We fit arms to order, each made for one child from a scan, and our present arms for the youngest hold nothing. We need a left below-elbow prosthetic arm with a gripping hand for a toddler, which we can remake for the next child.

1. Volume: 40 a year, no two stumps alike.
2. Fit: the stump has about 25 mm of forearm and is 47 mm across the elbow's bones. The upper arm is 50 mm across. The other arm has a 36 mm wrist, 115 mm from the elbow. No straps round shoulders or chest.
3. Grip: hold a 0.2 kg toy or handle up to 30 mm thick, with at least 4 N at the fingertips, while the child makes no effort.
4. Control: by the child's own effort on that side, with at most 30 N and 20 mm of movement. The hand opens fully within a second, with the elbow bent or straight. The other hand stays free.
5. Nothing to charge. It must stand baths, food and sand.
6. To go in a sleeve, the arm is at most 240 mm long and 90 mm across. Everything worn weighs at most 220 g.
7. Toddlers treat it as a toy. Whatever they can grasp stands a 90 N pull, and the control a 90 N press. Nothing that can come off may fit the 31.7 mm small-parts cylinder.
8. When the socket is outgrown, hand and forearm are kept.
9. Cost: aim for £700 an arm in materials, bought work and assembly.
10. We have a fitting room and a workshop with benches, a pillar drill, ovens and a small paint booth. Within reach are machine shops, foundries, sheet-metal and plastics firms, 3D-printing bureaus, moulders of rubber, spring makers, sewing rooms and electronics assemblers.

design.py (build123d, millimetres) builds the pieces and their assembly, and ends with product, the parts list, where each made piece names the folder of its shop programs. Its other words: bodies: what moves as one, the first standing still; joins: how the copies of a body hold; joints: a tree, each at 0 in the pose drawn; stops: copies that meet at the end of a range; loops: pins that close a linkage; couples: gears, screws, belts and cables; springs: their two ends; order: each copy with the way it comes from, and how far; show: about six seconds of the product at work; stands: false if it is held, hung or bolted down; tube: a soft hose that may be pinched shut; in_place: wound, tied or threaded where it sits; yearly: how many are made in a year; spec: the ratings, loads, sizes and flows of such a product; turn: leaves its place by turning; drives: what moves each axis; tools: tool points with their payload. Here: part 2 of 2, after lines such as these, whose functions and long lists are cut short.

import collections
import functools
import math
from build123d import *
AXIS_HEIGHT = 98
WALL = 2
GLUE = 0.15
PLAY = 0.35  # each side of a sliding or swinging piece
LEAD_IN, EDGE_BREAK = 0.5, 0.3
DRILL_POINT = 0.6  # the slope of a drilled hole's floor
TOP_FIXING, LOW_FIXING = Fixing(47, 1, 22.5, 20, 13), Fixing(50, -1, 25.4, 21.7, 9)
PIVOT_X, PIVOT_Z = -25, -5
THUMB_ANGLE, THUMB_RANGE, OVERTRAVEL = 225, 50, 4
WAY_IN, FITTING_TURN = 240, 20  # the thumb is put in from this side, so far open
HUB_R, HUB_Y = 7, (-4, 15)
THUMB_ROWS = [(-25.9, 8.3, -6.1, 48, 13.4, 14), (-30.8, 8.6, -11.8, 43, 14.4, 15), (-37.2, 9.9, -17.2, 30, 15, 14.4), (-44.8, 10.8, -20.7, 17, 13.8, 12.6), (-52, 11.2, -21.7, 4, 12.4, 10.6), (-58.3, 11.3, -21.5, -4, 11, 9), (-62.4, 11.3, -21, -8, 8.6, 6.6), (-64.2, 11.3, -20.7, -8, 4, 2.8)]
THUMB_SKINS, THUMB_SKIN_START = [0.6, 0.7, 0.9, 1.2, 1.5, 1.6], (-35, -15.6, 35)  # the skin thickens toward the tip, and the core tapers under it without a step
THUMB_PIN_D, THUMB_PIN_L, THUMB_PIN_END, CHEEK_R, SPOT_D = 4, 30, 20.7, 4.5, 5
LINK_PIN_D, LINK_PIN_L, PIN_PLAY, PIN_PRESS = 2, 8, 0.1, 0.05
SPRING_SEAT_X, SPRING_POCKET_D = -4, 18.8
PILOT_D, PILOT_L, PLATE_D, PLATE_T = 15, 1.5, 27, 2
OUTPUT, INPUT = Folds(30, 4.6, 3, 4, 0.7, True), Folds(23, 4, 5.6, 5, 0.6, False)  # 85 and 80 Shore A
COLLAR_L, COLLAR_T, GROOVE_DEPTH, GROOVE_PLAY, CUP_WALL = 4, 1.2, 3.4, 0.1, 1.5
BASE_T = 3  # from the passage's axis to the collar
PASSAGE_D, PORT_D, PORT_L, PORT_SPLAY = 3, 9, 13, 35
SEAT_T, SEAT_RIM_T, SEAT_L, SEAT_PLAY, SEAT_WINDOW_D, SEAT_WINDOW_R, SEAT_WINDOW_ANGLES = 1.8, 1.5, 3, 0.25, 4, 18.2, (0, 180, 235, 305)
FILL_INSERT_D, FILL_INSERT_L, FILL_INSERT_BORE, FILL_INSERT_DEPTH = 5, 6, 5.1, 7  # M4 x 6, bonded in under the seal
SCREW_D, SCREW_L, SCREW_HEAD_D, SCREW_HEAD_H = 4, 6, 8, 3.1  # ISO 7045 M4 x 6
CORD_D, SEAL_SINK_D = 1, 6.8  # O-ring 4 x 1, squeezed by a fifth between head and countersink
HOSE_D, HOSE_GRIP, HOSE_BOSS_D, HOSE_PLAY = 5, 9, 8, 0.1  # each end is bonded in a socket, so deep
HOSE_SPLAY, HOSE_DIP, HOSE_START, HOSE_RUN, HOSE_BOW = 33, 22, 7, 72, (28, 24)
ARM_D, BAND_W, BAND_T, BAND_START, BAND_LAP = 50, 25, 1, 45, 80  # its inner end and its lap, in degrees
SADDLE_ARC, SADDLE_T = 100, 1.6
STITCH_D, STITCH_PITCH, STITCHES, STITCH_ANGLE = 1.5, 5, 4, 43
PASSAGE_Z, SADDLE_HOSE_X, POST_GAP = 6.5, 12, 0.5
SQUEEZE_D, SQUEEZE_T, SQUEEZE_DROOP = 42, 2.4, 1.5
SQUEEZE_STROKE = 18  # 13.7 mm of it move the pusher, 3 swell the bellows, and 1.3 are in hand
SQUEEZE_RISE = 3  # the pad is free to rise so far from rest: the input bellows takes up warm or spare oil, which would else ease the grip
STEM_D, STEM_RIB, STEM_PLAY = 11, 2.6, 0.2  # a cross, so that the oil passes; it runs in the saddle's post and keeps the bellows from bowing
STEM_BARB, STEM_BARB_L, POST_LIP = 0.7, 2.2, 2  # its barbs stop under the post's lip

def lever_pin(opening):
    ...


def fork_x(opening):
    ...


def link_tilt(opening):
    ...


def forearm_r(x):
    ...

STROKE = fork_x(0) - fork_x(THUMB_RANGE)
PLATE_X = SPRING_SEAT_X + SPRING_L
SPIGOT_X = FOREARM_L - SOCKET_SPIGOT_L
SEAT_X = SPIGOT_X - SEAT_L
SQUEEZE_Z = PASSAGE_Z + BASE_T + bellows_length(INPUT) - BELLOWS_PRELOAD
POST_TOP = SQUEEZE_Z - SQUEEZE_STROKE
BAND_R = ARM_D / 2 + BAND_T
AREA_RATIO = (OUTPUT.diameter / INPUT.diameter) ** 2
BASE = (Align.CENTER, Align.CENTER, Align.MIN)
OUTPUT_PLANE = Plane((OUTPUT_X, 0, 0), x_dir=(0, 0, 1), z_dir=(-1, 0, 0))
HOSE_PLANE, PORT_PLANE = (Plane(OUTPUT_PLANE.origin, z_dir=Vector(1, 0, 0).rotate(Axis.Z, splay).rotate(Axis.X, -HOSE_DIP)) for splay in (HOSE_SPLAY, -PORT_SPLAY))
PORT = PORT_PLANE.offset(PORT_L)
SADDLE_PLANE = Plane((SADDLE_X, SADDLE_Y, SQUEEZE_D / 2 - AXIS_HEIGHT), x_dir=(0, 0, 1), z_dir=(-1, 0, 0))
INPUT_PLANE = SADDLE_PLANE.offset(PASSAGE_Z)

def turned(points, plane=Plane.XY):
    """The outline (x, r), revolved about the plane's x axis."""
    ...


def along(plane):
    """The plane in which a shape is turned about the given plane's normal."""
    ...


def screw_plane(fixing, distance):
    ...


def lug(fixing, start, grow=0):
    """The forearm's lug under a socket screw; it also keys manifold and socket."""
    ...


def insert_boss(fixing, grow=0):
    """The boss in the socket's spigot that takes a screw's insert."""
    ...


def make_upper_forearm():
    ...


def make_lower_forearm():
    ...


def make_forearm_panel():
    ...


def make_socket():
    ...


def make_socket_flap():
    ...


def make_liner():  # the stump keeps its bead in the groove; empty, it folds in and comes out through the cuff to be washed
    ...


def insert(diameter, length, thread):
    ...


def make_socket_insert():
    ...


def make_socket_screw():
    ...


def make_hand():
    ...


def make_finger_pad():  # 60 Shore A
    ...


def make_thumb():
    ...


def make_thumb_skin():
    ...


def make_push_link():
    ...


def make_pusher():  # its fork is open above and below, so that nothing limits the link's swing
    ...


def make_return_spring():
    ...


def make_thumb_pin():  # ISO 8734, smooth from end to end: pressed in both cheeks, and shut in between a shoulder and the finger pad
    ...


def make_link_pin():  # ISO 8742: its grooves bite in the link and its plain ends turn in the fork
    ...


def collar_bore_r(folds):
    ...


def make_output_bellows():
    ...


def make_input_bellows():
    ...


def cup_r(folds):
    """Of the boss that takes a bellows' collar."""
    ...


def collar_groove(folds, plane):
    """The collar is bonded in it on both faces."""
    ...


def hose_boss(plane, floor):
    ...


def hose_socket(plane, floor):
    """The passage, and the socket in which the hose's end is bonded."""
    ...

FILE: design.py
def make_manifold():  # its rim is shut in between the forearm's shoulder and the socket's spigot
    r = lambda x: forearm_r(x) - WALL - SEAT_PLAY
    back, bore, seat, mouth = SPIGOT_X - GLUE, PASSAGE_D / 2, FILL_INSERT_BORE / 2, BASE_T + GROOVE_DEPTH
    with BuildPart() as manifold:
        add(turned([(SEAT_X, 0), (SEAT_X, r(SEAT_X) - EDGE_BREAK), (SEAT_X + EDGE_BREAK, r(SEAT_X)), (back, r(back)), (back, r(SEAT_X) - SEAT_RIM_T), (SEAT_X + SEAT_T, r(SEAT_X) - SEAT_RIM_T), (SEAT_X + SEAT_T, 0)]))
        add([lug(LOW_FIXING, SEAT_X, GLUE), insert_boss(TOP_FIXING, PLAY), lug(TOP_FIXING, SEAT_X, PLAY)], mode=Mode.SUBTRACT)
        with BuildSketch(Plane.YZ.offset(SEAT_X)):
            with Locations(*[Vector(SEAT_WINDOW_R, 0).rotate(Axis.Z, angle) for angle in SEAT_WINDOW_ANGLES]):
                Circle(SEAT_WINDOW_D / 2)
        extrude(amount=SEAT_T, mode=Mode.SUBTRACT)
        add(turned([(-LEAD_IN, 0), (-LEAD_IN, PORT_D), (BASE_T - CUP_WALL, cup_r(OUTPUT)), (mouth, cup_r(OUTPUT)), (mouth, 0)], along(OUTPUT_PLANE)))
        add(hose_boss(HOSE_PLANE, HOSE_START))
        with Locations(PORT_PLANE):
            Cylinder(PORT_D / 2, PORT_L, align=BASE)
        add(collar_groove(OUTPUT, OUTPUT_PLANE), mode=Mode.SUBTRACT)
        add(turned([(-1, 0), (-1, bore + LEAD_IN), (mouth, collar_bore_r(OUTPUT) - CUP_WALL), (mouth, 0)], along(OUTPUT_PLANE)), mode=Mode.SUBTRACT)  # the funnel leads air up to the port
        add(hose_socket(HOSE_PLANE, HOSE_START), mode=Mode.SUBTRACT)
        add(turned([(0, 0), (0, SEAL_SINK_D / 2), (seat - SEAL_SINK_D / 2, seat), (-FILL_INSERT_DEPTH, seat), (-FILL_INSERT_DEPTH - DRILL_POINT * (seat - bore), bore), (-PORT_L, bore), (-PORT_L, 0)], along(PORT)), mode=Mode.SUBTRACT)
    return manifold.part


def make_fill_insert():
    return insert(FILL_INSERT_D, FILL_INSERT_L, SCREW_D)


def make_fill_screw():  # with this port uppermost, the pad is pumped until no more air comes
    with BuildPart() as screw:
        Cylinder(SCREW_D / 2, SCREW_L, align=(Align.CENTER, Align.CENTER, Align.MAX))
        chamfer(screw.edges().sort_by(Axis.Z)[0], LEAD_IN)
        Cylinder(SCREW_HEAD_D / 2, SCREW_HEAD_H, align=BASE)
        chamfer(screw.edges().sort_by(Axis.Z)[-1], SCREW_HEAD_H / 2)
    return screw.part


def make_fill_seal():
    with BuildPart() as seal:
        Torus((SCREW_D + CORD_D) / 2, CORD_D / 2)
    return seal.part


# ---------------------------------------------------------------- input
def make_hose():
    start, eye = HOSE_PLANE.offset(HOSE_START), HOSE_PLANE.offset(HOSE_RUN)
    at_saddle = lambda x: INPUT_PLANE.from_local_coords((SADDLE_HOSE_X + x, 0))
    with BuildPart() as hose:
        with BuildLine() as way:
            Line(start.origin, eye.origin)
            Bezier(eye.origin, eye.offset(HOSE_BOW[0]).origin, at_saddle(HOSE_GRIP + HOSE_BOW[1]), at_saddle(HOSE_GRIP))
            Line(at_saddle(HOSE_GRIP), at_saddle(0))
        with BuildSketch(start):
            Circle(HOSE_D / 2)
            Circle(PASSAGE_D / 2, mode=Mode.SUBTRACT)
        sweep(path=way.wire())
    return hose.part


def make_saddle():  # its post guides the pad and stops it both ways
    mouth, post, lip = PASSAGE_Z + BASE_T + GROOVE_DEPTH, collar_bore_r(INPUT) - POST_GAP, STEM_D / 2 + STEM_PLAY
    passage = Plane.YZ.shift_origin((0, 0, PASSAGE_Z))
    with BuildPart() as saddle:
        with BuildSketch(Plane.YZ):
            with BuildLine(mode=Mode.PRIVATE):
                wings = CenterArc((0, -BAND_R), BAND_R + SADDLE_T / 2, 90 - SADDLE_ARC / 2, SADDLE_ARC)
            SlotArc(wings, SADDLE_T)
        extrude(amount=BAND_W / 2, both=True)
        fillet(saddle.faces().filter_by(Axis.X).edges(), LEAD_IN)
        add(turned([(-BASE_T, 0), (-BASE_T, cup_r(INPUT)), (mouth, cup_r(INPUT)), (mouth, post), (POST_TOP - 3 * LEAD_IN, post), (POST_TOP, post - 2 * LEAD_IN), (POST_TOP, 0)], along(Plane.XY)))
        add(hose_boss(passage, SADDLE_HOSE_X))
        with Locations(Pos(0, 0, -BAND_R) * Rot(0, 90, 0)):
            Cylinder(BAND_R, 2 * BAND_W, mode=Mode.SUBTRACT)
        add(collar_groove(INPUT, Plane.XY.offset(PASSAGE_Z)), mode=Mode.SUBTRACT)
        add(turned([(SADDLE_T - EDGE_BREAK, 0), (SADDLE_T - EDGE_BREAK, lip + STEM_BARB), (POST_TOP - POST_LIP, lip + STEM_BARB), (POST_TOP - POST_LIP, lip), (POST_TOP - EDGE_BREAK, lip), (POST_TOP, lip + EDGE_BREAK), (POST_TOP, 0)], along(Plane.XY)), mode=Mode.SUBTRACT)
        add(hose_socket(passage, SADDLE_HOSE_X), mode=Mode.SUBTRACT)
        with Locations(Pos(0, 0, mouth + PASSAGE_D / 2 + EDGE_BREAK) * Rot(90, 0, 0)):  # the oil's way from the folds into the post
            Cylinder(PASSAGE_D / 2, INPUT.diameter, mode=Mode.SUBTRACT)
        with Locations(*[Pos(0, 0, -BAND_R) * Rot(way * STITCH_ANGLE, 0, 0) * Pos(0, 0, BAND_R) for way in (-1, 1)]):
            with GridLocations(STITCH_PITCH, 0, STITCHES, 1):
                Cylinder(STITCH_D / 2, 3 * SADDLE_T, mode=Mode.SUBTRACT)
    return saddle.part


def make_squeeze_pad():  # polyurethane of 95 Shore A; it is the input bellows' lid, and pressed home it still stands 30 mm off the band
    cup, stem, rim, bead = cup_r(INPUT), STEM_D / 2, (SQUEEZE_D - SQUEEZE_T) / 2, -SQUEEZE_DROOP
    barb = -SQUEEZE_STROKE - SQUEEZE_RISE - POST_LIP
    tip = barb - STEM_BARB_L
    with BuildPart() as pad:
        with BuildSketch():
            Rectangle(2 * STEM_D, STEM_RIB)
            Rectangle(STEM_RIB, 2 * STEM_D)
        extrude(amount=tip, taper=0.5)
        add(turned([(0, 0), (0, stem), (barb, stem), (barb, stem + STEM_BARB), (barb - STEM_BARB, stem + STEM_BARB), (tip, stem), (tip, 0)], along(Plane.XY)), mode=Mode.INTERSECT)
        with BuildSketch(Plane.XZ):
            with BuildLine():
                Polyline((cup, SQUEEZE_T), (0, SQUEEZE_T), (0, 0), (cup - CUP_WALL, 0), (cup - CUP_WALL, LEAD_IN - GROOVE_DEPTH), (cup - CUP_WALL + EDGE_BREAK, -GROOVE_DEPTH), (cup - EDGE_BREAK, -GROOVE_DEPTH), (cup, 0))
                TangentArc((cup, 0), (rim, bead), tangent=(1, 0))
                ThreePointArc((rim, bead), (SQUEEZE_D / 2, bead + SQUEEZE_T / 2), (rim, bead + SQUEEZE_T))
                TangentArc((cup, SQUEEZE_T), (rim, bead + SQUEEZE_T), tangent=(1, 0))
            make_face()
        revolve(axis=Axis.Z)
    return pad.part


def make_arm_band():  # sewn to the saddle, loops toward the skin; it closes on itself
    rise = BAND_T + GLUE / 3
    with BuildPart() as band:
        with BuildSketch(Plane.YZ.shift_origin((0, 0, -BAND_R)).rotated((-BAND_START, 0, 0))):
            with BuildLine():
                under = CenterArc((0, 0), BAND_R - BAND_T / 2, 0, 180)
                back = JernArc(under @ 1, under % 1, under.radius + rise / 2, 180)
                JernArc(back @ 1, back % 1, under.radius + rise, BAND_LAP)
            trace(line_width=BAND_T)
        extrude(amount=BAND_W / 2, both=True)
    return band.part


def placed(x, y, z):
    return [x, y, z + AXIS_HEIGHT]


if __name__ == "__main__":
    arm = Pos(0, 0, AXIS_HEIGHT)
    along_x, along_y = Rot(0, 90, 0), Rot(-90, 0, 0)
    lever_x, lever_z = lever_pin(0)
    link_pin, socket_screw, socket_insert = make_link_pin(), make_socket_screw(), make_socket_insert()
    assembly = Compound(children=[
        arm * make_socket(),  # Socket-1
        arm * make_socket_flap(),  # Socket flap-1
        arm * make_liner(),  # Liner-1
        arm * make_upper_forearm(),  # Upper forearm-1
        arm * make_lower_forearm(),  # Lower forearm-1
        arm * make_forearm_panel(),  # Forearm panel-1
        arm * make_hand(),  # Hand-1
        arm * make_finger_pad(),  # Finger pad-1
        arm * make_thumb(),  # Thumb-1
        arm * make_thumb_skin(),  # Thumb skin-1
        arm * Pos(PIVOT_X, THUMB_PIN_END - THUMB_PIN_L, PIVOT_Z) * along_y * make_thumb_pin(),  # Thumb pin-1
        arm * Pos(lever_x, 0, lever_z) * Rot(0, link_tilt(0), 0) * along_y * make_push_link(),  # Push link-1
        arm * Pos(lever_x, -LINK_PIN_L / 2, lever_z) * along_y * link_pin,  # Link pin-1
        arm * Pos(fork_x(0), -LINK_PIN_L / 2, 0) * along_y * link_pin,  # Link pin-2
        arm * make_pusher(),  # Pusher-1
        arm * Pos(SPRING_SEAT_X, 0, 0) * along_x * make_return_spring(),  # Return spring-1
        arm * make_manifold(),  # Manifold-1
        arm * OUTPUT_PLANE.offset(BASE_T).location * make_output_bellows(),  # Output bellows-1
        arm * INPUT_PLANE.offset(BASE_T).location * make_input_bellows(),  # Input bellows-1
        arm * PORT.offset(FILL_INSERT_L - FILL_INSERT_DEPTH).location * make_fill_insert(),  # Fill insert-1
        arm * PORT.location * make_fill_screw(),  # Fill screw-1
        arm * PORT.offset(-0.4 * CORD_D).location * make_fill_seal(),  # Fill seal-1
        arm * make_hose(),  # Hose-1
        arm * SADDLE_PLANE.location * make_saddle(),  # Saddle-1
        arm * SADDLE_PLANE.offset(SQUEEZE_Z).location * make_squeeze_pad(),  # Squeeze pad-1
        arm * SADDLE_PLANE.location * make_arm_band(),  # Arm band-1
        *[arm * screw_plane(fixing, fixing.seat - GLUE).location * socket_insert for fixing in (TOP_FIXING, LOW_FIXING)],  # Socket insert
        *[arm * screw_plane(fixing, fixing.head).location * socket_screw for fixing in (TOP_FIXING, LOW_FIXING)],  # Socket screw
    ])

SHELL, BLACK, PALE, NYLON = "#d9d7cf paint", "black rubber", "#e6e2da rubber", "white plastic"
LEVER_PIN_AT = placed(lever_pin(0)[0], 0, lever_pin(0)[1])
FORK_PIN_AT = placed(fork_x(0), 0, 0)
SQUEEZE_AT, SQUEEZE_WAY = placed(*SADDLE_PLANE.offset(SQUEEZE_Z).origin), list(-SADDLE_PLANE.z_dir)
PLATE_AT = placed(PLATE_X + PLATE_T, 0, 0)

product = {
    "name": "Body-powered hydraulic prosthetic arm with hand, for a toddler",
    "yearly": 40,  # an estimate: each arm is shaped from a scan of one child
    "pieces": {
        "Socket": {"folder": "socket", "material": "PA12", "finish": SHELL},
        "Socket flap": {"folder": "socket_flap", "material": "PA12", "finish": SHELL},
        "Liner": {"folder": "liner", "material": "silicone", "finish": PALE},
        "Upper forearm": {"folder": "upper_forearm", "material": "PA12", "finish": SHELL},
        "Lower forearm": {"folder": "lower_forearm", "material": "PA12", "finish": SHELL},
        "Forearm panel": {"folder": "forearm_panel", "material": "PA12", "finish": SHELL},
        "Hand": {"folder": "hand", "material": "PA12", "finish": SHELL},
        # Pad and thumb skin are castable polyurethane rubber
        "Finger pad": {"folder": "finger_pad", "material": "rubber", "finish": BLACK},
        "Thumb": {"folder": "thumb", "material": "PA12", "finish": "black plastic"},
        "Thumb skin": {"folder": "thumb_skin", "material": "rubber", "finish": BLACK},
        "Thumb pin": {"bought": "hardened dowel pin 4 m6 x 30, stainless steel C1, ISO 8734", "material": "stainless steel 420", "finish": "stainless steel", "grams": 2.9},
        "Push link": {"folder": "push_link", "material": "PA12", "finish": NYLON},
        "Link pin": {"bought": "grooved pin ISO 8742 2 x 8, centre third grooved", "material": "stainless steel 304", "finish": "stainless steel", "grams": 0.2},
        "Pusher": {"folder": "pusher", "material": "PA12", "finish": NYLON},
        "Return spring": {"folder": "return_spring", "material": "stainless steel 304", "finish": "stainless steel"},
        "Manifold": {"folder": "manifold", "material": "resin", "finish": "grey plastic"},
        "Output bellows": {"folder": "output_bellows", "material": "TPU", "finish": "#d9a441 rubber"},
        "Input bellows": {"folder": "input_bellows", "material": "TPU", "finish": PALE},
        "Fill insert": {"bought": "INSERT M4x6"},
        "Fill screw": {"bought": "ISO7045 M4x6", "material": "PA6", "finish": NYLON},
        "Fill seal": {"bought": "ORING 4x1", "material": "rubber EPDM"},
        "Hose": {"bought": "polyurethane tube 5 x 3, medical grade", "material": "TPU", "finish": PALE, "tube": HOSE_D, "grams": 2.2},
        "Saddle": {"folder": "saddle", "material": "PA12", "finish": SHELL},
        "Squeeze pad": {"folder": "squeeze_pad", "material": "TPU", "finish": PALE},
        "Arm band": {"bought": "hook-and-loop strap 25 x 200, back to back", "material": "fabric", "finish": "#d9d7cf fabric", "grams": 2.2},
        "Socket insert": {"bought": "INSERT M3x4"},
        "Socket screw": {"bought": "ISO10642 M3x8", "material": "stainless steel 304", "finish": "stainless steel"},
    },
    "bodies": {
        "arm": ["Socket-1"],
        "thumb": ["Thumb-1", "Thumb skin-1"],
        "link": ["Push link-1", "Link pin-1", "Link pin-2"],
        "pusher": ["Pusher-1"],
        "squeeze pad": ["Squeeze pad-1"],
    },
    "joins": [
        ["Upper forearm-1", "Lower forearm-1", "glue"],
        ["Hand-1", "Upper forearm-1", "glue"], ["Hand-1", "Lower forearm-1", "glue"],
        ["Socket insert-1", "Socket-1", "press"], ["Socket insert-2", "Socket-1", "press"],
        ["Socket flap-1", "Socket-1", "glue"],
        ["Forearm panel-1", "Upper forearm-1", "snap"],
        ["Finger pad-1", "Hand-1", "glue"],
        ["Thumb skin-1", "Thumb-1", "overmould"],
        ["Thumb pin-1", "Hand-1", "press"],
        ["Link pin-1", "Push link-1", "press"], ["Link pin-2", "Push link-1", "press"],
        ["Output bellows-1", "Manifold-1", "glue"], ["Input bellows-1", "Saddle-1", "glue"],  # their moving ends are bonded too, to pusher and squeeze pad
        ["Fill insert-1", "Manifold-1", "glue"],
        ["Hose-1", "Manifold-1", "glue"], ["Hose-1", "Saddle-1", "glue"],
        ["Arm band-1", "Saddle-1", "sew"],
    ],
    "joints": [
        {"name": "thumb", "type": "hinge", "on": "arm", "moves": "thumb", "at": placed(PIVOT_X, sum(HUB_Y) / 2, PIVOT_Z), "axis": [0, -1, 0], "range": [0, THUMB_RANGE]},
        {"name": "pusher", "type": "slide", "on": "arm", "moves": "pusher", "at": placed(SPRING_SEAT_X, 0, 0), "axis": [-1, 0, 0], "range": [0, STROKE]},
        {"name": "link", "type": "hinge", "on": "pusher", "moves": "link", "at": FORK_PIN_AT, "axis": [0, 1, 0]},
        {"name": "squeeze", "type": "slide", "on": "arm", "moves": "squeeze pad", "at": placed(*SADDLE_PLANE.offset(POST_TOP).origin), "axis": SQUEEZE_WAY, "range": [-SQUEEZE_RISE, SQUEEZE_STROKE]},
    ],
    "loops": [{"between": ["link", "thumb"], "at": LEVER_PIN_AT, "axis": [0, 1, 0]}],
    "stops": [
        {"joint": "thumb", "at": 0, "between": ["Thumb skin-1", "Finger pad-1"]},  # if it is forced past the soft tips, the horn meets the hand 4 degrees on
        {"joint": "thumb", "at": THUMB_RANGE, "between": ["Thumb-1", "Hand-1"]},
        {"joint": "squeeze", "at": -SQUEEZE_RISE, "between": ["Squeeze pad-1", "Saddle-1"]},
        {"joint": "squeeze", "at": SQUEEZE_STROKE, "between": ["Squeeze pad-1", "Saddle-1"]},
    ],
    # The oil couples them, in the ratio of the bellows' areas; under load the pad goes 3 mm further, as the bellows swell
    "couples": [{"follows": "squeeze", "drive": "pusher", "ratio": AREA_RATIO, "between": ["Squeeze pad-1", "Pusher-1"]}],
    "springs": [
        {"copy": "Return spring-1", "from": ["arm", placed(SPRING_SEAT_X, 0, 0)], "to": ["pusher", placed(PLATE_X, 0, 0)]},
        # The bellows are elastic, 0.45 and 0.3 N/mm: they bring the pad back, and add to the grip on what the thumb holds
        {"copy": "Output bellows-1", "from": ["arm", placed(*OUTPUT_PLANE.offset(BASE_T).origin)], "to": ["pusher", PLATE_AT]},
        {"copy": "Input bellows-1", "from": ["arm", placed(*INPUT_PLANE.offset(BASE_T).origin)], "to": ["squeeze pad", SQUEEZE_AT]},
    ],
    # There is no electric supply. The output bellows works against the spring: 707 mm2 at 0.45 bar, less its own stiffness, from 23 N on the pad; the peak is at 27 N
    "drives": [{"joint": "pusher", "by": ["Output bellows-1", "Pusher-1"], "rated": 28, "peak": 36, "speed": 10}],
    # Spring and bellows grip with 0.24 N m when shut and 0.29 N m half open: 5.7 to 6.9 N at the tips, 8.3 to 10 N here. The load is a toy or handle up to 30 mm thick, lying in the fingers' hook
    "tools": [{"on": "Thumb skin-1", "at": placed(-52, 11, -15), "payload_kg": 0.2}],
    "order": [
        {"group": "rod", "steps": [
            {"put": ["Pusher-1"]},
            {"put": ["Push link-1"], "from": [-1, 0, 0], "travel": 10},
            {"put": ["Link pin-2"], "from": [0, -1, 0], "travel": 12}]},
        {"group": "thumb", "steps": [
            {"put": ["Thumb-1"]},
            {"put": ["Thumb skin-1"], "in_place": "poured"}]},
        {"group": "hand", "steps": [
            {"put": ["Hand-1"]},
            {"put": ["@thumb"], "from": list(Vector(1, 0, 0).rotate(Axis.Y, -WAY_IN)), "travel": 30, "turn": {"at": placed(PIVOT_X, 0, PIVOT_Z), "axis": [0, -1, 0], "angle": FITTING_TURN}},
            {"put": ["Thumb pin-1"], "from": [0, -1, 0], "travel": 45},
            {"put": ["Return spring-1"], "from": [1, 0, 0], "travel": 10},
            {"put": ["@rod"], "from": [1, 0, 0], "travel": 50},
            {"put": ["Link pin-1"], "from": [0, -1, 0], "travel": 30},
            {"put": ["Finger pad-1"], "from": [0, -1, 0], "travel": 50}]},
        {"group": "output", "steps": [
            {"put": ["Manifold-1"]},
            {"put": ["Output bellows-1"], "from": [-1, 0, 0], "travel": 25},
            *({"put": [f"Fill {name}-1"], "from": list(PORT.z_dir), "travel": 15} for name in ("insert", "seal", "screw"))]},
        {"group": "input", "steps": [
            {"put": ["Saddle-1"]},
            {"put": ["Arm band-1"], "from": SQUEEZE_WAY, "travel": 20},
            {"put": ["Input bellows-1"], "from": list(SADDLE_PLANE.z_dir), "travel": 25},
            {"put": ["Squeeze pad-1"], "from": list(SADDLE_PLANE.z_dir), "travel": 30}]},
        # The hose is threaded through the eye and bonded at both ends, and the circuit is filled in front of the socket; then the hose is drawn back
        # The test pressure goes in at the port before its screw is closed, with each bellows clamped in its split nest and held at both ends: bare, the folds would blow out
        {"group": "socket", "steps": [
            {"put": ["Socket-1"]},
            {"put": ["Socket insert-1"], "from": [0, 0, 1], "travel": 10},
            {"put": ["Socket insert-2"], "from": [0, 0, -1], "travel": 10},
            {"put": ["Liner-1"], "from": [0, 0, -1], "travel": 60},
            {"put": ["Socket flap-1"], "from": [0, 0, -1], "travel": 60},
            {"put": ["@output"], "from": [-1, 0, 0], "travel": 30},
            {"put": ["Hose-1"], "in_place": "threaded"},
            {"put": ["@input"], "from": [0, 0, -1], "travel": 20}]},
        {"put": ["Lower forearm-1"]},
        {"put": ["Upper forearm-1"], "from": [0, 0, 1], "travel": 15},
        {"put": ["@hand"], "from": [-1, 0, 0], "travel": 25},
        {"put": ["@socket"], "from": [1, 0, 0], "travel": 50},  # with glue on the bellows' end
        {"put": ["Socket screw-1"], "from": [0, 0, 1], "travel": 15},
        {"put": ["Socket screw-2"], "from": [0, 0, -1], "travel": 15},
        {"put": ["Forearm panel-1"], "from": [0, 0, 1], "travel": 30},
    ],
    "show": [{"move": {"thumb": THUMB_RANGE}, "seconds": 1.5}, {"move": {"thumb": 0}, "seconds": 1.5}, {"move": {"thumb": THUMB_RANGE}, "seconds": 1.2}, {"move": {"thumb": 0}, "seconds": 1.8}],
    "stands": False,  # the stump holds it, and no wall or bench
    "spec": {
        "grams": 150,
        "size": [240, 143, 131],  # with the arm band beside it; the arm alone is 216 x 76 x 78
        "use": "toy, wet",  # a medical aid, which a toddler treats as a toy
        "work": [
            {"drive": "squeeze", "by": "arm", "out": "thumb", "travel": THUMB_RANGE},
            {"drive": "pusher", "by": "spring", "out": "thumb", "travel": THUMB_RANGE, "newtons": 240}],
        "loads": [{"on": "Hand-1", "newtons": 90, "way": [-1, 0, 0]}, {"on": "Thumb-1", "newtons": 90, "way": [-0.9, 0, -0.45]},
                  {"on": "Thumb-1", "newtons": 90, "way": [0, 0, 1], "at": placed(*THUMB_ROWS[len(THUMB_SKINS) - 1][:3])},  # across the end of its core
                  {"on": "Squeeze pad-1", "newtons": 90, "way": SQUEEZE_WAY},
                  {"in": "Output bellows-1", "bar": 2.6}, {"in": "Input bellows-1", "bar": 2.6}],  # the test pressure, in their nests; 90 N on the pad, with the thumb held shut, make 1.8 bar
        "flows": [{"of": "oil", "bar": 0.6, "in": placed(*INPUT_PLANE.offset(3 * COLLAR_L).origin), "out": placed(*OUTPUT_PLANE.offset(3 * COLLAR_L).origin), "bore": PASSAGE_D}],
    },
}
